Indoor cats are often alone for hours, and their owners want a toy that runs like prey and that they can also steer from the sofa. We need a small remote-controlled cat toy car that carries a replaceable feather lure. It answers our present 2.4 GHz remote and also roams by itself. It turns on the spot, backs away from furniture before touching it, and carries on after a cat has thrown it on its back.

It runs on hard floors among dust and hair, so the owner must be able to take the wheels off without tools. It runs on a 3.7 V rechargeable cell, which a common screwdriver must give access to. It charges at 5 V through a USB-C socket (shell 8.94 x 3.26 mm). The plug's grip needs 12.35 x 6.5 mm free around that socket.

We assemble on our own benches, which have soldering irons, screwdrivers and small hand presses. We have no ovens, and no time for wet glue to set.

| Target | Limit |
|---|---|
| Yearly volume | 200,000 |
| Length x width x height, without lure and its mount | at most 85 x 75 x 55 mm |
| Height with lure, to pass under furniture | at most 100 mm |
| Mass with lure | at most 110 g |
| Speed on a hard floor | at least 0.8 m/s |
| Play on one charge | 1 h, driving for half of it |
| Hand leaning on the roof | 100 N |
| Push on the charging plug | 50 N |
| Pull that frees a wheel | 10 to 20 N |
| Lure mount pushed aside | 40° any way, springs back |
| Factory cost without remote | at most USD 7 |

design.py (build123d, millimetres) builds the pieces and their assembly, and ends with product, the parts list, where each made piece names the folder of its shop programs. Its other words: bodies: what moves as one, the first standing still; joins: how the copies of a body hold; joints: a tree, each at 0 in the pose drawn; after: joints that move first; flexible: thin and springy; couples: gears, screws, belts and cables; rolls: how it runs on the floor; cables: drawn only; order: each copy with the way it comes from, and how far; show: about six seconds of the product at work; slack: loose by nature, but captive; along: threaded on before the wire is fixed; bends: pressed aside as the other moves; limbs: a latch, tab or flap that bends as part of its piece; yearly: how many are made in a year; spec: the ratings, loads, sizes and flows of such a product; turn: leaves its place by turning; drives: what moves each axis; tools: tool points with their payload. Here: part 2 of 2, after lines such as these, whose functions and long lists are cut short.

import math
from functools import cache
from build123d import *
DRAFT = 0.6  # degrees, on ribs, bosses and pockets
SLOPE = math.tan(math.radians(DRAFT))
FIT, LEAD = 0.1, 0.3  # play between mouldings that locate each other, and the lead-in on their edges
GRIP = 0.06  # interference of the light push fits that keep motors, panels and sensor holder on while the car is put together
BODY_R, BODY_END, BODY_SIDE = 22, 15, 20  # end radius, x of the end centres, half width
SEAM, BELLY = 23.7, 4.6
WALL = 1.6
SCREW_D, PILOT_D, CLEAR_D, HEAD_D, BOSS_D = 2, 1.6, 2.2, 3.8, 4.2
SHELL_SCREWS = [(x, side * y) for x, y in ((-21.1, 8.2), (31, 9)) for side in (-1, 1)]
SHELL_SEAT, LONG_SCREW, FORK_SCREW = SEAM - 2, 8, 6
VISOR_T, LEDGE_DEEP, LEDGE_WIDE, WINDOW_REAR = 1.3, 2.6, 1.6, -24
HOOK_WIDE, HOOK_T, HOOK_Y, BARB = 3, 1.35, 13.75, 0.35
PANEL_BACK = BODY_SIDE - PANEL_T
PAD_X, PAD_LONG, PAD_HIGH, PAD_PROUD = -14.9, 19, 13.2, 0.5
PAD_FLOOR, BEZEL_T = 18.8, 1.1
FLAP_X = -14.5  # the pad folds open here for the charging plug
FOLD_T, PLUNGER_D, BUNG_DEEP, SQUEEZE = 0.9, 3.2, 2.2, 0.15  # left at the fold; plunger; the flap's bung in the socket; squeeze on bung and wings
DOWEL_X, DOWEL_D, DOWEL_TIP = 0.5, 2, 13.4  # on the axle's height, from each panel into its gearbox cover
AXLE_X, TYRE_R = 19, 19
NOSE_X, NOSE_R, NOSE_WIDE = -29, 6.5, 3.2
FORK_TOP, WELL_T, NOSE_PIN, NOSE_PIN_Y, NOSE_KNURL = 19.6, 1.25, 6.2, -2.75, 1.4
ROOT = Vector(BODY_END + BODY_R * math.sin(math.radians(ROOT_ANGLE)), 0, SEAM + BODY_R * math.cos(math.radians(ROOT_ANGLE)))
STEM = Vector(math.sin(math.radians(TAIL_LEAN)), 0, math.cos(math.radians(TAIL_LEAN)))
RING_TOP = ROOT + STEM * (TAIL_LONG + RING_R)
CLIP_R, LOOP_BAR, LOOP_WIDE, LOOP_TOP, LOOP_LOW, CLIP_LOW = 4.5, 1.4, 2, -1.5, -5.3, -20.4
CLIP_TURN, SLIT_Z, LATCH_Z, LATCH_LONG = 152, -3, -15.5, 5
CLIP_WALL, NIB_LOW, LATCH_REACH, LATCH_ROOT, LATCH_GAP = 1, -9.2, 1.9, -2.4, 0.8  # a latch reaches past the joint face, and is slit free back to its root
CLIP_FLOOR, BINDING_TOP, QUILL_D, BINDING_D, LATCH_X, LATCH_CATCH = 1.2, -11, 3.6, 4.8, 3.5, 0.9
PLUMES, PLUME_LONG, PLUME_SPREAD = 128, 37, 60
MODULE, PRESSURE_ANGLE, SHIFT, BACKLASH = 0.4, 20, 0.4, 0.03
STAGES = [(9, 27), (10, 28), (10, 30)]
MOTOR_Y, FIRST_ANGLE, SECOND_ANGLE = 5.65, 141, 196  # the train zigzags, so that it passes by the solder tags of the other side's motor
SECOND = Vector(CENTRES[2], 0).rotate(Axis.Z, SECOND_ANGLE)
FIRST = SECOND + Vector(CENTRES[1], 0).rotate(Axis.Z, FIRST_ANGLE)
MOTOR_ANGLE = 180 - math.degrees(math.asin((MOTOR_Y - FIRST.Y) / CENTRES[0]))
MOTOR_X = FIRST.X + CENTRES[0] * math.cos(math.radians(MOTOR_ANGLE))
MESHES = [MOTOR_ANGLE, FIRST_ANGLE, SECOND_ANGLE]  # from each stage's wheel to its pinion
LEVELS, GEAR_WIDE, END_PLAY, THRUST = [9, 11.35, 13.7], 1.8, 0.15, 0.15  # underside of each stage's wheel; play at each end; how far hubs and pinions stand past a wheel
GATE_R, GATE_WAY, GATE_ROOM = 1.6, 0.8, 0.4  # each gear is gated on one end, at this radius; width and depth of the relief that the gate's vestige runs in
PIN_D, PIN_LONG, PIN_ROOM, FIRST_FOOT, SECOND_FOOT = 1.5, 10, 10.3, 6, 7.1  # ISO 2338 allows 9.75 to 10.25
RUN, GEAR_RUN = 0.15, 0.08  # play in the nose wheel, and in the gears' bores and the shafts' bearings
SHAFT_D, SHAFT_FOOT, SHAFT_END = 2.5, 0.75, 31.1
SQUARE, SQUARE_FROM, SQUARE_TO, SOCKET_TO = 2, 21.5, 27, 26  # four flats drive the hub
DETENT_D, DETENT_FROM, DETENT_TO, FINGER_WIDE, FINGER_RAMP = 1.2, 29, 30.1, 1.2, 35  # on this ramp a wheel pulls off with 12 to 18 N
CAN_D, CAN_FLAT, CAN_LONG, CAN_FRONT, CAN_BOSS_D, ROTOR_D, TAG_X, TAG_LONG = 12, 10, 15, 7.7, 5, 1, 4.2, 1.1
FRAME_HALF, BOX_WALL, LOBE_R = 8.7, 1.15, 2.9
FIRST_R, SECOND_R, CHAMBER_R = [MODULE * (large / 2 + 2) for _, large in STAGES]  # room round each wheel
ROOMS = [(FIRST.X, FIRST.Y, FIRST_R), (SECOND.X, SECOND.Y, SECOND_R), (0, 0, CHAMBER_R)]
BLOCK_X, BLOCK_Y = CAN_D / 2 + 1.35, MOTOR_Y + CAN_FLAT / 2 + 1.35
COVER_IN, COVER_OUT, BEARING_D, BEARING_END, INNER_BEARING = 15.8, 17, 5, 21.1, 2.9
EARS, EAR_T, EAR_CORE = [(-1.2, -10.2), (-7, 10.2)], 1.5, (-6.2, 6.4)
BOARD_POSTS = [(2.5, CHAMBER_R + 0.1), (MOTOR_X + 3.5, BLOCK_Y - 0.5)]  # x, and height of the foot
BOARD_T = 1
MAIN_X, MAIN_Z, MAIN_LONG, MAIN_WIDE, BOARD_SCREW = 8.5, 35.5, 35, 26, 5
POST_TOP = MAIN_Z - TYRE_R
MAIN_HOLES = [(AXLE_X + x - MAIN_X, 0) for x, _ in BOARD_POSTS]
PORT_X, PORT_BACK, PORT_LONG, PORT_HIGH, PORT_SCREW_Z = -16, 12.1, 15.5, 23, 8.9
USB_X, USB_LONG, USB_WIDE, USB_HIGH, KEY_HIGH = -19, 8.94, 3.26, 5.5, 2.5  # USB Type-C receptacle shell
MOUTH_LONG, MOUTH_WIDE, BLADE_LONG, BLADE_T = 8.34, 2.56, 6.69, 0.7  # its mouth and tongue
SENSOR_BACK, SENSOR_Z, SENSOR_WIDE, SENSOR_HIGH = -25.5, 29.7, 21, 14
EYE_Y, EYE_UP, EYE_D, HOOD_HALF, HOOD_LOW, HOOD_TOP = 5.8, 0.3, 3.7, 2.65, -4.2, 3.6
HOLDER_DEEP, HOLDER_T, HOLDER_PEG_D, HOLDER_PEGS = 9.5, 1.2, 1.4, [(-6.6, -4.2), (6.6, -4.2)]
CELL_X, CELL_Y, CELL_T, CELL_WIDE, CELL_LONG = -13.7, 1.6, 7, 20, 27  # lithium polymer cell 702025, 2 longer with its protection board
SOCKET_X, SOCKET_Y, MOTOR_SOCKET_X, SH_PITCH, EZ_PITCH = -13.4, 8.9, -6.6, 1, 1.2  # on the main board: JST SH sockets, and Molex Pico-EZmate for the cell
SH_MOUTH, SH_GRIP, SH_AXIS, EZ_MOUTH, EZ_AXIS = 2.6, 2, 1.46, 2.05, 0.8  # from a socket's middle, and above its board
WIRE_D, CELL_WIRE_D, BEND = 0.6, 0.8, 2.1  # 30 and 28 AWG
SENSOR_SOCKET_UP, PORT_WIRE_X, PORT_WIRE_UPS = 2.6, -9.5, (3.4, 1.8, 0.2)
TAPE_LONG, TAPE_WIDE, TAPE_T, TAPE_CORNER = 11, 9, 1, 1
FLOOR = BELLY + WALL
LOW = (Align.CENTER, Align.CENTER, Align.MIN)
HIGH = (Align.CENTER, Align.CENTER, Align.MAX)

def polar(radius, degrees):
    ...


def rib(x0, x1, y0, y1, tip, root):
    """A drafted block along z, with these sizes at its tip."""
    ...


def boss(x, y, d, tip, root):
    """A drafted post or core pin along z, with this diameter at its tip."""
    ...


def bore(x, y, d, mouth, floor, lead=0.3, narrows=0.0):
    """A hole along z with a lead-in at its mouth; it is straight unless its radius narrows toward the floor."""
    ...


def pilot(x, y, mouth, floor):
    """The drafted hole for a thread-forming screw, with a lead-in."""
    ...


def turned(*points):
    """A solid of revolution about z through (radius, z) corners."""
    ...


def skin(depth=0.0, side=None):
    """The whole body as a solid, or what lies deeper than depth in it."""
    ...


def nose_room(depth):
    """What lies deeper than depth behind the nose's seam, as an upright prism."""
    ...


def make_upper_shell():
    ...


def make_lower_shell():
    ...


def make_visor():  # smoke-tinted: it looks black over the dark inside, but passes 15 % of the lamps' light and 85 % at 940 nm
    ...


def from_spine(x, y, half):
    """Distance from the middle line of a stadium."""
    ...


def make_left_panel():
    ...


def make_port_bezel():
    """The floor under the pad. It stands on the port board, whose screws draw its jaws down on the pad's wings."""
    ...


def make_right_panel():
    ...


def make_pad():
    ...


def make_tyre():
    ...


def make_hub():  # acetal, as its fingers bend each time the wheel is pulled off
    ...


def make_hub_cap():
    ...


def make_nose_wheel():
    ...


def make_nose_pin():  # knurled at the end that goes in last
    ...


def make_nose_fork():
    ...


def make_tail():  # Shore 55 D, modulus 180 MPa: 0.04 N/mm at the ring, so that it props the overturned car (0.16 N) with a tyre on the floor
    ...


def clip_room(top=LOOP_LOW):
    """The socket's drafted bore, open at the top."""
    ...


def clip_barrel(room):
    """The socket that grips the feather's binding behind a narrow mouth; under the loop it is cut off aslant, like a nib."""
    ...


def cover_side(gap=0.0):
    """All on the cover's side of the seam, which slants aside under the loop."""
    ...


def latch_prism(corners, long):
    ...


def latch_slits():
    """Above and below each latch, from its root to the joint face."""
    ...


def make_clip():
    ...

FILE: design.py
def make_clip_cover():  # each latch is a strip of the wall, 1 thick and 3.7 from root to barb: 3.3 % of strain as it snaps in
    catch, x = LATCH_CATCH + FIT, LATCH_X + 0.05
    with BuildPart() as latches:
        add(latch_prism([(x, 0), (x, catch), (x - BARB, catch), (x - BARB, catch + 0.25), (x, LATCH_REACH), (6, LATCH_REACH), (6, 0)], LATCH_LONG))
        Cylinder(CLIP_R, -CLIP_LOW, align=HIGH, mode=Mode.INTERSECT)
    with BuildPart() as cover:
        add(clip_barrel(clip_room()))
        add(cover_side(FIT), mode=Mode.INTERSECT)
        add(latch_slits(), mode=Mode.SUBTRACT)
        add(latches.part)
    return cover.part


def plume(k):
    """One vane of the tuft: it springs from the binding, droops, and ends before it meets the tail or the body."""
    share, wobble, turn = (k + 0.5) / PLUMES, (k * 0.7549) % 1, k * 137.508
    out = PLUME_SPREAD * share**0.62 * (1 - 0.3 * math.cos(math.radians(turn + CLIP_TURN - 205)))
    long = PLUME_LONG * (1 - 0.22 * (out / PLUME_SPREAD) ** 2) * (0.8 + 0.25 * wobble)

    def at(reach):
        across, up = polar(reach, out * (1 - 0.24 * reach / PLUME_LONG) - 90)
        return Vector(*polar(2.6 * math.sqrt(share) + across, turn), CLIP_LOW - 0.4 + up)

    def clear(reach):
        p = RING_TOP + at(reach).rotate(Axis.Z, CLIP_TURN)
        return from_spine(p.X, p.Z - SEAM, BODY_END) > BODY_R + 2.5 and (p - ROOT).cross(STEM).length > 4

    end = next((reach - 1 for reach in range(5, int(long)) if not clear(reach)), long)
    sections = []
    for t, full in ((0, 1), (0.25, 1), (0.5, 0.95), (0.75, 0.6), (1, 0.03)):
        reach = t * end
        place = Plane(at(reach), (*polar(1, turn + 90), 0), at(reach + 0.01) - at(reach) if t else (0, 0, -1))
        wide, thick = (0.13 + 0.095 * reach * min(1, 0.25 + out / 40)) * full, 0.04 + 0.004 * reach * full
        sections.append(Wire.make_polygon([place.from_local_coords(p) for p in ((wide, 0, 0), (0, thick, 0), (-wide, 0, 0), (0, -thick, 0))]))
    return Solid.make_loft(sections)


def make_feather():  # its down is drawn as thin vanes
    quill, inside = QUILL_D / 2, CLIP_LOW + CLIP_FLOOR
    binding = turned((0, BINDING_TOP), (BINDING_D / 2, BINDING_TOP), (BINDING_D / 2, inside), (quill, inside), (quill, CLIP_LOW), (3, CLIP_LOW), (3, CLIP_LOW - 0.4), (0, CLIP_LOW - 0.4))
    return binding.solid().fuse(*[plume(k) for k in range(PLUMES)], glue=True)


# ---------------------------------------------------------------- drive


def teeth(count, turn=0.0):
    """Involute outline with a tooth at this angle; pinions are shifted out against undercut.
    The teeth are long: each stage has a contact ratio of 1.35, and of 1.2 with its bearings' play taken up."""
    shift, top, deep = (SHIFT, 0.9, 1.35) if count < 17 else (0, 1.1, 1.25)
    pitch, alpha = MODULE * count / 2, math.radians(PRESSURE_ANGLE)
    base, tip, root = pitch * math.cos(alpha), pitch + MODULE * (top + shift), pitch - MODULE * (deep - shift)
    involute = lambda a: math.tan(a) - a
    half = lambda r: math.degrees((MODULE * (math.pi / 2 + 2 * shift * math.tan(alpha)) - BACKLASH) / (2 * pitch) + involute(alpha) - involute(math.acos(min(base / r, 1))))
    start = max(base, root)
    radii = (start, start + 0.4 * (tip - start), tip)
    with BuildSketch() as outline:
        with BuildLine():
            for k in range(count):
                at, step = turn + 360 * k / count, 360 / count
                for side in (-1, 1):
                    ThreePointArc(*[polar(r, at + side * half(r)) for r in radii])
                    if root < start:
                        Line(polar(root, at + side * half(root)), polar(start, at + side * half(start)))
                ThreePointArc(polar(tip, at - half(tip)), polar(tip, at), polar(tip, at + half(tip)))
                ThreePointArc(polar(root, at + half(root)), polar(root, at + step / 2), polar(root, at + step - half(root)))
        make_face()
    return outline.face()


def make_pinion():
    low, top = FRAME_HALF, LEVELS[0] + GEAR_WIDE + THRUST
    with BuildPart() as pinion:
        extrude(teeth(STAGES[0][0], MOTOR_ANGLE).moved(Pos(Z=low)), top - low, dir=(0, 0, 1))
        add(bore(0, 0, ROTOR_D - 0.01, low, top, 0.2), mode=Mode.SUBTRACT)  # the shaft's knurl bites into this bore
    return pinion.part


def compound_gear(stage):
    """The wheel of one stage with the pinion of the next."""
    low, small = LEVELS[stage], STAGES[stage + 1][0]
    top = LEVELS[stage + 1] + GEAR_WIDE + THRUST
    with BuildPart() as gear:
        extrude(teeth(STAGES[stage][1], MESHES[stage]).moved(Pos(Z=low)), GEAR_WIDE, dir=(0, 0, 1))
        extrude(teeth(small, MESHES[stage + 1] + 180 / small).moved(Pos(Z=low + GEAR_WIDE)), top - low - GEAR_WIDE, dir=(0, 0, 1))
        add(turned((1.6, low), (4.1, low), (3.9, low + 0.8), (1.8, low + 0.8)), mode=Mode.SUBTRACT)
        add(turned((0, low - THRUST), (1.6, low - THRUST), (1.6, low), (0, low)))
        add(bore(0, 0, PIN_D + GEAR_RUN, low - THRUST, top, 0.2), mode=Mode.SUBTRACT)
    return gear.part


def make_first_gear():
    return compound_gear(0)


def make_second_gear():
    return compound_gear(1)


def make_output_gear():
    low, top, hub = LEVELS[2], COVER_IN - END_PLAY, LEVELS[1] - THRUST
    with BuildPart() as gear:
        extrude(teeth(STAGES[2][1], SECOND_ANGLE).moved(Pos(Z=low)), GEAR_WIDE, dir=(0, 0, 1))
        add(turned((0, hub), (2, hub), (2, low), (2.4, low), (2.4, top), (0, top)))
        add(turned((2.4, low), (4.5, low), (4.3, low + 0.8), (2.6, low + 0.8)), mode=Mode.SUBTRACT)
        add(bore(0, 0, SHAFT_D - 0.05, top, hub, 0.2), mode=Mode.SUBTRACT)
    return gear.part


def shaft_profile(groove=True):
    r, tip = SHAFT_D / 2, SQUARE / 2
    detent = [(tip, DETENT_FROM), (DETENT_D / 2, DETENT_FROM), (DETENT_D / 2, DETENT_TO), (tip, DETENT_TO)] if groove else []
    return [(0, SHAFT_FOOT), (r - 0.3, SHAFT_FOOT), (r, SHAFT_FOOT + 0.3), (r, SQUARE_TO - 0.4), (tip, SQUARE_TO), *detent, (tip, SHAFT_END - 0.5), (tip - 0.35, SHAFT_END), (0, SHAFT_END)]


def make_output_shaft():  # hardened, and knurled under the gear
    with BuildPart() as shaft:
        add(turned(*shaft_profile()))
        with BuildSketch(Plane.XY.offset(SQUARE_FROM)):
            Circle(SHAFT_D)
            Rectangle(SQUARE, SQUARE, mode=Mode.SUBTRACT)
        extrude(amount=SQUARE_TO - SQUARE_FROM, mode=Mode.SUBTRACT)
    return shaft.part


def can_outline(grow=0.0):
    with BuildSketch() as outline:
        Circle(CAN_D / 2 + grow)
        Rectangle(2 * CAN_D, CAN_FLAT + 2 * grow, mode=Mode.INTERSECT)
    return outline.face()


def make_motor_can():
    back = CAN_FRONT - CAN_LONG
    with BuildPart() as can:
        extrude(can_outline().moved(Pos(Z=back)), CAN_LONG, dir=(0, 0, 1))
        chamfer(can.edges().group_by(Axis.Z)[-1], 0.3)
        add(turned((0, back - 0.6), (2, back - 0.6), (2, back), (CAN_BOSS_D / 2, back + 1), (CAN_BOSS_D / 2, CAN_FRONT + 0.7), (0, CAN_FRONT + 0.7)))
        with Locations((-TAG_X, 0, back), (TAG_X, 0, back)):
            Box(0.3, 1.4, TAG_LONG, align=HIGH)
        with Locations((0, 3.3, back)):  # the capacitor; its legs and the solder are left off
            Box(3.8, 1.8, 2.4, align=HIGH)
        add(turned((0, back + 1), (ROTOR_D / 2 + 0.02, back + 1), (ROTOR_D / 2 + 0.02, CAN_FRONT + 1), (0, CAN_FRONT + 1)), mode=Mode.SUBTRACT)
    return can.part


def make_motor_shaft():  # its knurl is drawn plain
    low, top = CAN_FRONT - CAN_LONG + 1.1, LEVELS[0] + GEAR_WIDE + 0.3
    return turned((0, low), (ROTOR_D / 2, low), (ROTOR_D / 2, top - 0.15), (ROTOR_D / 2 - 0.15, top), (0, top))


def rounds(circles, grow, root, tip, edge=0.0):
    """Drafted cylinders along z on (x, y, radius) circles, that much larger at their root; edge is a chamfer round their tips."""
    with BuildPart() as solid:
        for x, y, radius in circles:
            r = radius + grow - SLOPE * abs(tip - root)
            end = [(r + SLOPE * edge, tip - edge), (r - edge, tip)] if edge else [(r, tip)]
            with Locations((x, y)):
                add(turned((0, root), (radius + grow, root), *end, (0, tip)))
    return solid.part


def chamber(grow, top, edge=0.0):
    """What a cover encloses: the three wheels, and a lobe for the motor's pinion."""
    return rounds([*ROOMS, (MOTOR_X, MOTOR_Y, LOBE_R)], grow, FRAME_HALF, top, edge)


def bar(a, b, wide):
    """A round-ended outline between two points."""
    with BuildSketch() as outline:
        SlotCenterPoint(((a[0] + b[0]) / 2, (a[1] + b[1]) / 2), b, wide)
    return outline.face()


def motor_pocket():
    """For the motor that drives this side: it goes in from the other side, up to a front wall, and the last 3 mm of the taper grip it."""
    deep = CAN_FRONT + FRAME_HALF
    with BuildPart() as pocket:
        extrude(can_outline(SLOPE * deep - GRIP / 2).moved(Pos(MOTOR_X, MOTOR_Y, -FRAME_HALF)), deep, dir=(0, 0, 1), taper=DRAFT)
        add(bore(MOTOR_X, MOTOR_Y, CAN_BOSS_D + FIT, CAN_FRONT, FRAME_HALF))
    return pocket.part


def post_hole(x, foot):
    return pilot(x, 0, POST_TOP, min(foot + 1.2, POST_TOP - BOARD_SCREW + BOARD_T - 0.55)).rotate(Axis.X, -90)


def make_gearbox_frame():
    web, seat = SHAFT_FOOT - END_PLAY, LEVELS[1] - THRUST - END_PLAY
    mouth = seat - GATE_ROOM  # the shaft's post stops short of the output gear's gate; the shaft's foot bears on the web
    first, second = [room[:2] for room in ROOMS[:2]]
    with BuildPart() as hollow:
        add(rounds(ROOMS, 0, FRAME_HALF, web))
        add(rib(MOTOR_X - BLOCK_X, MOTOR_X + BLOCK_X - 0.2, -BLOCK_Y, BLOCK_Y, FRAME_HALF, 0), mode=Mode.SUBTRACT)
    with BuildPart() as half:
        add(rounds(ROOMS, BOX_WALL, 0, FRAME_HALF))
        add(rounds([(x, -y, r) for x, y, r in ROOMS[:2]], BOX_WALL, 0, web))  # this side of the floor of the other half
        with BuildSketch():  # the motors' block
            with Locations((MOTOR_X, 0)):
                RectangleRounded(2 * BLOCK_X, 2 * BLOCK_Y, 3.5)
        extrude(amount=FRAME_HALF, taper=DRAFT)
        extrude(bar(*EARS, BOSS_D + 0.2), FRAME_HALF, dir=(0, 0, 1), taper=DRAFT)  # screw bosses
        add(hollow.part, mode=Mode.SUBTRACT)
        add([boss(0, 0, SHAFT_D + 2.4, mouth, web), boss(*second, 3.3, seat, web), boss(*first, 3.4, FRAME_HALF, web)])
        for a, b in ((first, second), (second, (0, 0)), ((0, 0), (CHAMBER_R, 0))):
            extrude(bar(a, b, 1.15).moved(Pos(Z=web)), FRAME_HALF - 1 - web, dir=(0, 0, 1), taper=DRAFT)
        add(bore(0, 0, SHAFT_D + GEAR_RUN + 0.32, mouth, web + INNER_BEARING, 0.2, narrows=0.08), mode=Mode.SUBTRACT)
        add(bore(0, 0, SHAFT_D + GEAR_RUN, web + INNER_BEARING, web, 0.08), mode=Mode.SUBTRACT)
        add([boss(*first, 1.05, web, FIRST_FOOT), boss(*second, 1.05, web, SECOND_FOOT)], mode=Mode.SUBTRACT)
        add([bore(*first, PIN_D + 0.02, FRAME_HALF, FIRST_FOOT, 0.1), bore(*second, PIN_D + 0.04, seat, SECOND_FOOT, 0.2, narrows=0.02)], mode=Mode.SUBTRACT)
        add([pilot(x, y, FRAME_HALF, 2 * web) for x, y in EARS], mode=Mode.SUBTRACT)
        add(boss(*EAR_CORE, 2, web, FRAME_HALF), mode=Mode.SUBTRACT)  # cores out the thick place between the wheels' rooms
    with BuildPart() as frame:
        add([half.part, half.part.rotate(Axis.X, 180)])
        for x, foot in BOARD_POSTS:
            add(boss(x, 0, BOSS_D, POST_TOP, foot).rotate(Axis.X, -90))
            add(post_hole(x, foot), mode=Mode.SUBTRACT)
        add([rib(MOTOR_X - 3.7, MOTOR_X - 2.5, BLOCK_Y - 0.5, POST_TOP - 0.1, side * (FRAME_HALF - 0.3), 0) for side in (-1, 1)])  # backs the board's sockets
        add([motor_pocket(), motor_pocket().rotate(Axis.X, 180)], mode=Mode.SUBTRACT)
    return frame.part


def make_gearbox_cover():
    first_top = LEVELS[1] + GEAR_WIDE + THRUST + END_PLAY
    first, second = [room[:2] for room in ROOMS[:2]]
    with BuildPart() as cover:
        add(chamber(BOX_WALL, COVER_OUT, 0.5))
        extrude(bar(*EARS, BOSS_D + 0.2).moved(Pos(Z=FRAME_HALF)), EAR_T, dir=(0, 0, 1))
        add(chamber(0, COVER_IN), mode=Mode.SUBTRACT)
        add([boss(0, 0, BEARING_D, BEARING_END, COVER_OUT), boss(*first, 3.5, first_top, COVER_IN), boss(DOWEL_X - AXLE_X, 0, DOWEL_D + 1.9, DOWEL_TIP - 1.4, COVER_IN)])
        add([boss(*at, 3.6, PANEL_BACK - 0.2, COVER_OUT) for at in (first, second)])
        with BuildSketch(Plane.XY.offset(FRAME_HALF)):  # this lip keeps the other side's motor in its pocket, and walls its tags off from gears and grease
            with BuildLine(mode=Mode.PRIVATE) as lip:
                CenterArc(first, FIRST_R + BOX_WALL / 2, 216, 41)
            SlotArc(lip.edge(), BOX_WALL - 0.15)
        extrude(amount=CAN_LONG - CAN_FRONT + FIT - FRAME_HALF)
        add(bore(0, 0, SHAFT_D + GEAR_RUN, COVER_IN, BEARING_END), mode=Mode.SUBTRACT)
        add([bore(*first, PIN_D + 0.02, first_top, FIRST_FOOT + PIN_ROOM, 0.2), bore(*second, PIN_D + 0.02, COVER_IN, SECOND_FOOT + PIN_ROOM, 0.2)], mode=Mode.SUBTRACT)
        with Locations((*first, first_top), (*second, COVER_IN)):  # reliefs for the compound gears' gates
            inner, outer = GATE_R - GATE_WAY / 2, GATE_R + GATE_WAY / 2
            add(turned((inner, 0), (outer, 0), (outer, GATE_ROOM), (inner, GATE_ROOM)), mode=Mode.SUBTRACT)
        add([bore(x, y, CLEAR_D, FRAME_HALF + EAR_T, FRAME_HALF, 0.1) for x, y in EARS], mode=Mode.SUBTRACT)
        add(bore(DOWEL_X - AXLE_X, 0, DOWEL_D - GRIP, COVER_OUT, DOWEL_TIP - 0.4), mode=Mode.SUBTRACT)
    return cover.part


# ---------------------------------------------------------------- electrics


def bare_board(long, wide, holes):
    with BuildPart() as board:
        with BuildSketch():
            RectangleRounded(long, wide, 1)
            for x, y, d in holes:
                with Locations((x, y)):
                    Circle(d / 2, mode=Mode.SUBTRACT)
        extrude(amount=BOARD_T)
    return board.part


MAIN_OUTLINE = MAIN_LONG, MAIN_WIDE, [(x, y, CLEAR_D) for x, y in MAIN_HOLES]
PORT_OUTLINE = PORT_LONG, PORT_HIGH, [(0, side * PORT_SCREW_Z, CLEAR_D) for side in (-1, 1)]
SENSOR_OUTLINE = SENSOR_WIDE, SENSOR_HIGH, [(x, y, HOLDER_PEG_D) for x, y in HOLDER_PEGS]


def make_main_board():
    return bare_board(*MAIN_OUTLINE)


def make_port_board():
    return bare_board(*PORT_OUTLINE)


def make_sensor_board():
    return bare_board(*SENSOR_OUTLINE)


def light_tunnels(grow=0.0):
    """Tubes round the two emitters, and a hood round the receiver between them."""
    front, half = BOARD_T + HOLDER_DEEP, grow / 2
    return [boss(side * EYE_Y, EYE_UP, EYE_D + grow, front, BOARD_T) for side in (-1, 1)] + [rib(-HOOD_HALF - half, HOOD_HALF + half, HOOD_LOW - half, HOOD_TOP + half, front, BOARD_T)]


def behind_visor(gap=FIT):
    """The room that the holder may fill, in the sensor board's coordinates: up to the visor, and within the roof's tongue, which passes it."""
    return (skin(VISOR_T + gap) & nose_room(WALL + 0.1 + gap)).moved(AT_SENSOR.inverse())

def make_sensor_holder():
    """Tubes and hood run up to the visor, so that its echo can't reach the receiver; the shell's guides hold the foot and the board together."""
    with BuildPart() as holder:
        add(light_tunnels(2 * HOLDER_T))
        add(behind_visor(), mode=Mode.INTERSECT)
        add(rib(-SENSOR_WIDE / 2, SENSOR_WIDE / 2, -SENSOR_HIGH / 2, EYE_UP - 1.5, BOARD_T + HOLDER_T, BOARD_T))
        add(light_tunnels(), mode=Mode.SUBTRACT)
        with Locations(HOLDER_PEGS):  # a push fit in the board
            peg = (HOLDER_PEG_D + GRIP) / 2
            add(turned((0, BOARD_T), (peg, BOARD_T), (peg, -0.1), (peg - 0.25, -0.6), (0, -0.6)))
    return holder.part


def make_usb_socket():  # without its solder legs and pegs
    """Upright USB Type-C receptacle."""
    with BuildPart() as socket:
        with BuildSketch():
            RectangleRounded(USB_WIDE, USB_LONG, 1.5)
        extrude(amount=USB_HIGH)
        with BuildSketch(Plane.XY.offset(0.8)):
            RectangleRounded(MOUTH_WIDE, MOUTH_LONG, 1.2)
        extrude(amount=USB_HIGH, mode=Mode.SUBTRACT)
        Box(BLADE_T, BLADE_LONG, USB_HIGH - 1, align=LOW)
    return socket.part


def make_plug(ways):  # what lies deep in the socket is left off
    """JST SHR housing, as it stands in its socket: the board is z = 0, and the wires leave toward +y."""
    with BuildPart() as plug:
        with Locations((0, SH_MOUTH, SH_AXIS)):
            Box(ways * SH_PITCH + 0.5, 1.4, 1.3, align=(Align.CENTER, Align.MAX, Align.CENTER))
            Box(ways * SH_PITCH + 1, SH_GRIP, 2.8, align=(Align.CENTER, Align.MIN, Align.CENTER))
        with Locations((0, SH_MOUTH + SH_GRIP, SH_AXIS)):
            Box(ways * SH_PITCH + 3, 0.7, 1.9, align=(Align.CENTER, Align.MAX, Align.CENTER))
            with GridLocations(SH_PITCH, 0, ways, 1):
                Box(0.7, 2, 0.9, mode=Mode.SUBTRACT)
    return plug.part


def make_cell():  # its protection board lies under the wrapper, and its flat plug within the socket; neither is drawn
    with BuildPart() as cell:
        Box(CELL_T, CELL_WIDE, CELL_LONG, align=LOW)
        fillet(cell.edges().filter_by(Axis.Z), 1.5)
    return cell.part


def make_foam_tape():
    with BuildPart() as tape:
        with BuildSketch():
            RectangleRounded(TAPE_LONG, TAPE_WIDE, TAPE_CORNER)
        extrude(amount=TAPE_T)
    return tape.part


def make_screw(long):
    """Pan-head thread-forming screw, 2 mm."""
    with BuildPart() as screw:
        add(turned((0, -long), (0.2, -long), (SCREW_D / 2, 1.6 - long), (SCREW_D / 2, 0), (HEAD_D / 2, 0), (HEAD_D / 2, 0.96), (1.3, 1.66), (0, 1.66)))
        with BuildSketch(Plane.XY.offset(0.8)):
            Rectangle(2, 0.45)
            Rectangle(0.45, 2)
        extrude(amount=1, mode=Mode.SUBTRACT)
    return screw.part


def pin_profile(long):
    r = PIN_D / 2
    return [(0, 0), (r - 0.15, 0), (r, 0.15), (r, long - 0.15), (r - 0.15, long), (0, long)]


def make_pin(long):
    return turned(*pin_profile(long))


# ---------------------------------------------------------------- places

LEFT, RIGHT = DRIVES = [Location((AXLE_X, 0, TYRE_R), (turn, 0, 0)) for turn in (90, -90)]
LEFT_SIDE, RIGHT_SIDE = [Location((0, 0, SEAM), (turn, 0, 0)) for turn in (90, -90)]
AT_MOTOR, AT_FIRST, AT_SECOND = Location((MOTOR_X, MOTOR_Y, 0)), Location(FIRST), Location(SECOND)
AT_TEASER = Location(RING_TOP, (0, 0, CLIP_TURN))
AT_MAIN = Location((MAIN_X, 0, MAIN_Z))
AT_PORT = LEFT_SIDE * Location((PORT_X, 0, PORT_BACK))
AT_SENSOR = Plane((SENSOR_BACK, 0, SENSOR_Z), (0, -1, 0), (-1, 0, 0)).location
on_main = lambda x, y, turn: AT_MAIN * Location((x, y, BOARD_T), turn)
AT_MOTOR_PLUGS = [on_main(MOTOR_SOCKET_X, SOCKET_Y, 0), on_main(MOTOR_SOCKET_X, -SOCKET_Y, 180)]
AT_PORT_PLUG = on_main(SOCKET_X, -SOCKET_Y, 180)
AT_SENSOR_PLUGS = [on_main(SOCKET_X, 0, 90), AT_SENSOR * Location((0, SENSOR_SOCKET_UP, 0), (0, 180, 0))]

if __name__ == "__main__":
    tyre, hub, cap, cover = make_tyre(), make_hub(), make_hub_cap(), make_gearbox_cover()
    can, rotor, pinion, first, second = make_motor_can(), make_motor_shaft(), make_pinion(), make_first_gear(), make_second_gear()
    output, shaft, pin = make_output_gear(), make_output_shaft(), make_pin(PIN_LONG)
    long_screw, fork_screw, board_screw = make_screw(LONG_SCREW), make_screw(FORK_SCREW), make_screw(BOARD_SCREW)
    assembly = Compound(children=[
        Location() * make_lower_shell(),  # Lower shell-1
        Location() * make_upper_shell(),  # Upper shell-1
        Location() * make_visor(),  # Visor-1
        LEFT_SIDE * make_left_panel(),  # Left panel-1
        RIGHT_SIDE * make_right_panel(),  # Right panel-1
        LEFT_SIDE * make_pad(),  # Pad-1
        LEFT_SIDE * make_port_bezel(),  # Port bezel-1
        Location() * make_nose_fork(),  # Nose fork-1
        Location((NOSE_X, 0, NOSE_R), (90, 0, 0)) * make_nose_wheel(),  # Nose wheel-1
        Location((NOSE_X, NOSE_PIN_Y, NOSE_R), (-90, 0, 0)) * make_nose_pin(),  # Nose pin-1
        Location() * make_tail(),  # Tail-1
        AT_TEASER * make_clip(),  # Clip-1
        AT_TEASER * make_clip_cover(),  # Clip cover-1
        AT_TEASER * make_feather(),  # Feather-1
        *[side * tyre for side in DRIVES],  # Tyre
        *[side * hub for side in DRIVES],  # Hub
        *[side * cap for side in DRIVES],  # Hub cap
        LEFT * make_gearbox_frame(),  # Gearbox frame-1
        *[side * cover for side in DRIVES],  # Gearbox cover
        *[side * AT_MOTOR * can for side in DRIVES],  # Motor can
        *[side * AT_MOTOR * rotor for side in DRIVES],  # Motor shaft
        *[side * AT_MOTOR * pinion for side in DRIVES],  # Pinion
        *[side * AT_FIRST * first for side in DRIVES],  # First gear
        *[side * AT_SECOND * second for side in DRIVES],  # Second gear
        *[side * output for side in DRIVES],  # Output gear
        *[side * shaft for side in DRIVES],  # Output shaft
        *[side * place * Pos(Z=foot) * pin for side in DRIVES for place, foot in ((AT_FIRST, FIRST_FOOT), (AT_SECOND, SECOND_FOOT))],  # Gear pin
        AT_MAIN * make_main_board(),  # Main board-1
        AT_PORT * make_port_board(),  # Port board-1
        AT_SENSOR * make_sensor_board(),  # Sensor board-1
        AT_SENSOR * make_sensor_holder(),  # Sensor holder-1
        AT_PORT * Location((USB_X - PORT_X, 0, BOARD_T)) * make_usb_socket(),  # USB socket-1
        *[place * make_plug(2) for place in AT_MOTOR_PLUGS],  # Motor plug
        AT_PORT_PLUG * make_plug(3),  # Port plug-1
        *[place * make_plug(7) for place in AT_SENSOR_PLUGS],  # Sensor plug
        Location((CELL_X, CELL_Y, FLOOR)) * make_cell(),  # Cell-1
        Location((CELL_X - CELL_T / 2, 0, SEAM - 7), (0, -90, 0)) * make_foam_tape(),  # Foam tape-1
        *[Location((x, y, SHELL_SEAT), (180, 0, 0)) * long_screw for x, y in SHELL_SCREWS],  # Shell screw
        *[side * Location((x, y, FRAME_HALF + EAR_T)) * long_screw for side in DRIVES for x, y in EARS],  # Gearbox screw
        Location((NOSE_X, 0, FORK_TOP + WELL_T)) * fork_screw,  # Fork screw-1
        *[AT_MAIN * Location((x, y, BOARD_T)) * board_screw for x, y in MAIN_HOLES],  # Board screw
        *[AT_PORT * Location((x, y, 0), (180, 0, 0)) * board_screw for x, y, _ in PORT_OUTLINE[2]],  # Board screw
    ])

# ---------------------------------------------------------------- wiring

PLUG_END, PLUG_Z = SH_MOUTH + SH_GRIP, MAIN_Z + BOARD_T + SH_AXIS
SIDE_END = SOCKET_Y + PLUG_END


def wire(colour, *way, d=WIRE_D):
    """A wire on the chassis through (place, direction) pairs."""
    return {"d": d, "finish": f"{colour} plastic", "through": [["chassis", list(at), list(Vector(heading).normalized())] for at, heading in way]}


def off_side(x, side):
    """Out of a plug on the main board's edge, and down beside it."""
    return ((x, side * SIDE_END, PLUG_Z), (0, side, 0)), ((x, side * (SIDE_END + BEND), PLUG_Z - BEND), (0, 0, -1))


def motor_wires():
    """Each motor's tags lie on the side opposite its wheel, in the open beside that side's gear cover."""
    pin, front, rear = MAIN_X + MOTOR_SOCKET_X, AXLE_X + MOTOR_X - TAG_X, AXLE_X + MOTOR_X + TAG_X
    upper, lower, tag = TYRE_R + MOTOR_Y, TYRE_R - MOTOR_Y, CAN_LONG - CAN_FRONT + TAG_LONG
    return [
        wire("red", *off_side(pin - SH_PITCH / 2, 1), ((-2.5, 14.8, 30.8), (-0.7, -0.3, -0.6)), ((front, tag, upper), (0, -1, -0.1))),
        wire("black", *off_side(pin + SH_PITCH / 2, 1), ((rear, tag, upper), (0, -1, -0.2))),
        wire("black", *off_side(pin - SH_PITCH / 2, -1), ((-2.4, -13.3, 31.6), (-0.8, 0.4, -0.45)), ((-6.7, -11.2, 25), (-0.05, 0, -1)), ((-6.7, -11.2, 17), (0, 0, -1)), ((front, -tag, lower), (0.2, 1, -0.1))),
        wire("red", *off_side(pin + SH_PITCH / 2, -1), ((-1.8, -14.2, 30.7), (-0.85, 0.3, -0.45)), ((-6.8, -12.4, 24), (-0.05, 0, -1)), ((-6.6, -12.6, 18), (0.1, 0, -1)),
             ((-1.5, -12.4, 13), (1, 0.1, -0.1)), ((rear, -tag, lower), (0.1, 1, 0))),
    ]


def port_wires():
    face = PORT_BACK + BOARD_T
    return [wire(colour, *off_side(MAIN_X + SOCKET_X + (k - 1) * SH_PITCH, -1), ((PORT_WIRE_X + 1.5, -face - BEND, SEAM + up + 1.6), (-0.65, 0, -0.75)), ((PORT_WIRE_X, -face, SEAM + up), (0, 1, 0)))
            for k, (colour, up) in enumerate(zip(("red", "black", "yellow"), PORT_WIRE_UPS))]


def cell_wires():
    low, high = FLOOR + CELL_LONG - 3.5, MAIN_Z + BOARD_T + EZ_AXIS
    wires = []
    for k, colour in zip((1, 0, -1), ("red", "black", "white")):
        start, end = CELL_X + k * EZ_PITCH, MAIN_X + SOCKET_X + k * EZ_PITCH
        bow = ((start + end) / 2, MAIN_WIDE / 2 + 3, (low + high) / 2 - 0.2 * k), (end - start, 0, high - low)
        wires.append(wire(colour, ((start, CELL_Y + CELL_WIDE / 2, low), (0, 1, 0)), bow, ((end, SOCKET_Y + EZ_MOUTH, high), (0, -1, 0)), d=CELL_WIRE_D))
    return wires


def sensor_wires():
    """The lead lies over the cell, with a dip for slack."""
    x, z, end = SENSOR_BACK + SH_AXIS, SENSOR_Z + SENSOR_SOCKET_UP + PLUG_END, MAIN_X + SOCKET_X - PLUG_END
    way = (x, z, (0, 0, 1)), (x + 2.4, z + 2.4, (1, 0, 0)), (CELL_X - 1.3, FLOOR + CELL_LONG + 2.2, (1, 0, 0)), (end, PLUG_Z, (1, 0, 0))
    return [wire(colour, *[((x, (3 - k) * SH_PITCH, z), heading) for x, z, heading in way]) for k, colour in enumerate(("red", "black", "white", "yellow", "orange", "green", "blue"))]


WHITE, GREY, BLUE, IVORY = "#f4f4f6 plastic", "#6c7078 plastic", "#86cfee plastic", "#ece8da plastic"
made = lambda name, material, finish, **more: {name: {"folder": name.lower().replace(" ", "_"), "material": material, "finish": finish, **more}}
MOTOR = "brushed DC motor N20 3.7 V 15000 rpm, stall 1 mN m 0.7 A, knurled shaft, with 100 nF capacitor and lead"
WHEEL = lambda n: [f"{name}-{n}" for name in ("Tyre", "Hub", "Hub cap", "Output shaft", "Output gear")]
SIDES = [("left", 1, -1), ("right", 2, 1)]
UP, DOWN, CLIP_OPEN = (0, 0, 1), (0, 0, -1), (*polar(1, CLIP_TURN - 90), 0)
step = lambda put, way, travel: {"put": [put] if isinstance(put, str) else put, "from": list(way), "travel": travel}
axis_at = lambda n, place: list((DRIVES[n - 1] * place * Location((0, 0, LEVELS[1]))).position)

product = {
    "name": "Remote-controlled cat toy car",
    "yearly": 200000,
    "pieces": {
        **made("Lower shell", "ABS", WHITE), **made("Upper shell", "ABS", WHITE), **made("Visor", "PC", "#0b0b0e plastic"),
        **made("Left panel", "ABS", GREY), **made("Right panel", "ABS", GREY), **made("Pad", "silicone", BLUE), **made("Port bezel", "ABS", GREY),
        **made("Nose fork", "ABS", GREY), **made("Nose wheel", "acetal (POM)", "#5c5f66 plastic"),
        **made("Tail", "TPU", GREY, grade="Shore 55 D, modulus 180 MPa"),
        **made("Clip", "PP", GREY, flexible=True), **made("Clip cover", "PP", GREY),  # of the clip only the loop springs
        **made("Tyre", "silicone", BLUE), **made("Hub", "acetal (POM)", WHITE), **made("Hub cap", "ABS", WHITE),
        **made("Gearbox frame", "acetal (POM)", "black plastic"), **made("Gearbox cover", "acetal (POM)", "black plastic"),
        **made("Pinion", "acetal (POM)", WHITE), **made("First gear", "PA6", IVORY), **made("Second gear", "acetal (POM)", WHITE), **made("Output gear", "PA6", IVORY),
        **made("Output shaft", "bolt steel 23MnB4", "nickel"), **made("Nose pin", "cold-heading steel C10C", "nickel"),
        **made("Main board", "FR4", "green"), **made("Port board", "FR4", "green"), **made("Sensor board", "FR4", "green"),
        **made("Sensor holder", "ABS", "black plastic"), **made("Foam tape", "foam", "black foam"),
        "Feather": {"bought": "dyed marabou feather tuft, bound", "material": "feather", "finish": "#bcd4f6 plastic", "grams": 0.6, "flexible": True},
        "Motor can": {"bought": MOTOR, "material": "steel", "finish": "zinc steel", "grams": 5.1},
        "Motor shaft": {"bought": MOTOR, "material": "steel", "finish": "steel", "grams": 0.1},
        "Cell": {"bought": "lithium polymer cell 702025 3.7 V 300 mAh 5 C with protection circuit, thermistor and 3-way lead", "finish": "aluminium", "grams": 7},
        "USB socket": {"bought": "USB Type-C receptacle, upright, 16 pins, 5 V 3 A", "material": "stainless steel 304", "finish": "nickel", "grams": 0.4},
        **{f"{name} plug": {"bought": f"JST SHR-{ways:02}V-S-B plug, 1 A, crimped on its lead", "material": "PA6", "finish": IVORY} for name, ways in (("Motor", 2), ("Port", 3), ("Sensor", 7))},
        "Gear pin": {"bought": f"ISO2338 {PIN_D}x{PIN_LONG}"},
        "Shell screw": {"bought": f"TAPPING {SCREW_D}x{LONG_SCREW}"},
        "Gearbox screw": {"bought": f"TAPPING {SCREW_D}x{LONG_SCREW}"},
        "Fork screw": {"bought": f"TAPPING {SCREW_D}x{FORK_SCREW}"},
        "Board screw": {"bought": f"TAPPING {SCREW_D}x{BOARD_SCREW}"},
    },
    "bodies": {
        "chassis": ["Lower shell-1"],
        "nose wheel": ["Nose wheel-1"],
        "teaser": ["Clip-1", "Clip cover-1", "Feather-1"],
        **{f"{side} wheel": WHEEL(n) for side, n, _ in SIDES},
        **{f"{side} second gear": [f"Second gear-{n}"] for side, n, _ in SIDES},
        **{f"{side} first gear": [f"First gear-{n}"] for side, n, _ in SIDES},
        **{f"{side} rotor": [f"Motor shaft-{n}", f"Pinion-{n}"] for side, n, _ in SIDES},
    },
    "joins": [
        ["Visor-1", "Upper shell-1", "snap"], ["Tail-1", "Upper shell-1", "snap"],
        ["Nose pin-1", "Nose fork-1", "press"], ["Clip cover-1", "Clip-1", "snap"],
        # these light push fits only keep the pieces on while the car is put together; after that the shells and covers trap them
        ["Left panel-1", "Gearbox cover-1", "press"], ["Right panel-1", "Gearbox cover-2", "press"], ["Sensor holder-1", "Sensor board-1", "press"],
        ["Motor can-1", "Gearbox frame-1", "press"], ["Motor can-2", "Gearbox frame-1", "press"],
        ["Foam tape-1", "Cell-1", "glue"], ["Foam tape-1", "Lower shell-1", "glue"], ["USB socket-1", "Port board-1", "solder"],
        # each plug is gripped by its socket, a part of the board, so it has no join of its own
        # a hub's snap is a ramped detent, so that the wheel pulls off for cleaning
        # a tyre is stretched over its hub, with a lip behind it
        *[[f"{a}-{n}", f"{b}-{n}", how] for n in (1, 2) for a, b, how in (
            ("Pinion", "Motor shaft", "press"), ("Output gear", "Output shaft", "press"), ("Hub", "Output shaft", "snap"), ("Tyre", "Hub", "press"), ("Hub cap", "Hub", "snap"))],
    ],
    "joints": [
        *[{"name": f"{side} {name}", "type": "hinge", "on": "chassis", "moves": f"{side} {name}", "at": axis_at(n, place), "axis": [0, -1, 0]}
          for side, n, _ in SIDES for name, place in (("wheel", Location()), ("second gear", AT_SECOND), ("first gear", AT_FIRST), ("rotor", AT_MOTOR))],
        {"name": "nose wheel", "type": "hinge", "on": "chassis", "moves": "nose wheel", "at": [NOSE_X, 0, NOSE_R], "axis": [0, -1, 0]},
        # the clip's loop is linked in the tail's ring and can also slide round it
        {"name": "swing", "type": "ball", "on": "tail", "moves": "teaser", "at": list(RING_TOP), "axis": [0, -1, 0], "slack": True},
    ],
    "couples": [
        {"follows": f"{side} {fast}", "drive": f"{side} {slow}", "ratio": -large / small, "between": [f"{a}-{n}", f"{b}-{n}"]}
        for side, n, _ in SIDES
        for (small, large), fast, slow, a, b in zip(STAGES[::-1], ("second gear", "first gear", "rotor"), ("wheel", "second gear", "first gear"),
                                                    ("Second gear", "First gear", "Pinion"), ("Output gear", "Second gear", "First gear"))
    ],
    # 0.85 mN m at the driver's limit of 0.6 A x 25.2 x 0.73 for three stages; 15,000 rpm / 25.2 is 595 rpm, 1.2 m/s
    # Soft start: the controller ramps each start and each reversal at 5.5 mN m a wheel, which keeps the nose down (the weight holds
    # 12 mN m in all). It gives the peak only to right the car, when the accelerometer finds it on its back.
    "drives": [{"joint": f"{side} wheel", "by": [f"Motor can-{n}", f"Motor shaft-{n}"], "rated": 0.005, "peak": 0.015, "speed": 3570, "brake": False} for side, n, _ in SIDES],
    "tools": [{"on": "Tail-1", "at": list(RING_TOP), "payload_kg": 0.004}],
    "rolls": {"along": [-1, 0, 0], "wheels": [["left wheel", "Tyre-1"], ["right wheel", "Tyre-2"], ["nose wheel", "Nose wheel-1"]]},
    # Rails: 5 V 0.3 A from the USB socket, by the port lead to the charger; 3.7 V from the protected cell (1.5 A), by the cell lead (plus,
    # minus, thermistor) to the motor driver and both regulators; 3.3 V 0.04 A, always on, to controller, radio and accelerometer; 3.3 V
    # 0.05 A, switched, by the sensor lead to receiver and emitters. That lead also carries their signals, and three lamps off the controller.
    # Each motor hangs by a pair of wires and a 1 A plug on one bridge of a DRV8847, which has dead time, a brake state and a thermal cut-out,
    # and chops at 0.6 A, also in a reversal: 1.3 A from the cell at most. The controller reads the shunts, and stops a stalled motor after 0.5 s.
    # The button, on the port lead, has the controller shut down the driver and the switched rail, and sleep: 15 uA, two years on a charge.
    "cables": motor_wires() + port_wires() + cell_wires() + sensor_wires(),
    "spec": {"grams": 95, "size": [None, 67, None], "volts": 3.7, "run_hours": 1, "loads": [
        {"on": "Upper shell-1", "newtons": 100, "way": [0, 0, -1], "at": [0, 0, SEAM + BODY_R]}, {"on": "USB socket-1", "newtons": 50, "way": [0, 1, 0], "at": [USB_X, -PAD_FLOOR, SEAM]}]},
    "limbs": [{"name": "tail", "of": "Tail-1", "box": [[ROOT.X - 10, -12, ROOT.Z + 5], [RING_TOP.X + 5, 12, RING_TOP.Z + 3]], "at": list(ROOT + STEM * 5), "axis": [0, 1, 0], "range": [-45, 45], "after": {"swing.turn": 45}},
              {"name": "flap", "of": "Pad-1", "box": [[PAD_X - PAD_LONG, -PAD_HIGH, PAD_FLOOR - BUNG_DEEP - 0.5], [FLAP_X, PAD_HIGH, BODY_SIDE + 1]], "at": [FLAP_X, -BODY_SIDE - PAD_PROUD, SEAM], "axis": [0, 0, 1], "range": [0, 120]}],
    "bends": [["Feather-1", "Upper shell-1"]],
    # the leads are soldered to motors and port board first, the gears are greased before each cover, and the cell is plugged in just before the roof; these have no step
    "order": [
        *[{"group": f"{side} motor", "steps": [{"put": [f"Motor can-{n}", f"Motor shaft-{n}"]}, step(f"Pinion-{n}", (0, out, 0), 6)]} for side, n, out in SIDES],
        *[{"group": f"{side} output", "steps": [{"put": [f"Output shaft-{n}"]}, step(f"Output gear-{n}", (0, -out, 0), 18)]} for side, n, out in SIDES],
        {"group": "port", "steps": [{"put": ["Port board-1"]}, step("USB socket-1", (0, -1, 0), 4)]},
        {"group": "left side", "steps": [
            {"put": ["Left panel-1"]}, step("Pad-1", (0, 1, 0), 10), step("Port bezel-1", (0, 1, 0), 10), step("@port", (0, 1, 0), 10), step(["Board screw-3", "Board screw-4"], (0, 1, 0), 8)]},
        {"group": "drive", "steps": [
            {"put": ["Gearbox frame-1"]},
            *[step(f"@{side} motor", (0, -out, 0), 26) for side, n, out in SIDES],
            *[move for side, n, out in SIDES for move in (
                step([f"Gear pin-{2 * n - 1}", f"Gear pin-{2 * n}"], (0, out, 0), 10), step(f"First gear-{n}", (0, out, 0), 12), step(f"Second gear-{n}", (0, out, 0), 10),
                step(f"@{side} output", (0, out, 0), 20), step(f"Gearbox cover-{n}", (0, out, 0), 26), step([f"Gearbox screw-{2 * n - 1}", f"Gearbox screw-{2 * n}"], (0, out, 0), 16))],
            step("Main board-1", UP, 8), step(["Board screw-1", "Board screw-2"], UP, 8),
            step("Motor plug-1", (0, 1, 0), 5), step(["Motor plug-2", "Port plug-1"], (0, -1, 0), 5), step("Sensor plug-1", (-1, 0, 0), 5),
            step("@left side", (0, -1, 0), 22), step("Right panel-1", (0, 1, 0), 18)]},
        {"group": "nose", "steps": [{"put": ["Nose fork-1"]}, step("Nose wheel-1", DOWN, 14), step("Nose pin-1", (0, 1, 0), 10)]},
        {"group": "sensor", "steps": [{"put": ["Sensor board-1"]}, step("Sensor holder-1", (-1, 0, 0), 5)]},
        {"group": "battery", "steps": [{"put": ["Cell-1"]}, step("Foam tape-1", (-1, 0, 0), 5)]},
        {"group": "roof", "steps": [{"put": ["Upper shell-1"]}, step("Visor-1", UP, 24)]},
        *[{"group": f"{side} wheel", "steps": [{"put": [f"Hub-{n}"]}, step(f"Tyre-{n}", (0, out, 0), 14), step(f"Hub cap-{n}", (0, out, 0), 8)]} for side, n, out in SIDES],
        {"group": "teaser", "steps": [{"put": ["Clip-1"]}, step("Feather-1", CLIP_OPEN, 12), step("Clip cover-1", CLIP_OPEN, 12)]},
        {"put": ["Lower shell-1"]},
        step("@nose", DOWN, 22), step("Fork screw-1", UP, 12), step("@battery", UP, 30), step("@drive", UP, 30), step("@sensor", UP, 18), step("Sensor plug-2", UP, 5),
        step("@roof", UP, 20), step([f"Shell screw-{n}" for n in (1, 2, 3, 4)], DOWN, 30),
        *[step(f"@{side} wheel", (0, out, 0), 14) for side, n, out in SIDES],
        step("Tail-1", UP, 18),
        # held upside down, the clip's slit is pushed over the ring; then it drops to hang
        {"put": ["@teaser"], "turn": {"at": list(RING_TOP), "axis": [0, -1, 0], "angle": 180}, "path": [[0, 0, SLIT_Z], [*polar(10, 180 - CLIP_TURN), 0], [0, 0, 12]]},
    ],
    "show": [
        {"move": {"roll": 150, "tail": 12, "swing.turn": 45}, "seconds": 1.3},
        {"move": {"roll": 165, "tail": -14, "swing.turn": 0}, "seconds": 0.5},
        {"move": {"roll": 70, "tail": 0}, "seconds": 1.1},
        {"move": {"roll": 240, "tail": 14, "swing.turn": 50}, "seconds": 1.4},
        {"move": {"roll": 250, "tail": -10, "swing.turn": 0}, "seconds": 0.4},
        {"move": {"roll": 0, "tail": 0}, "seconds": 1.5},
    ],
}
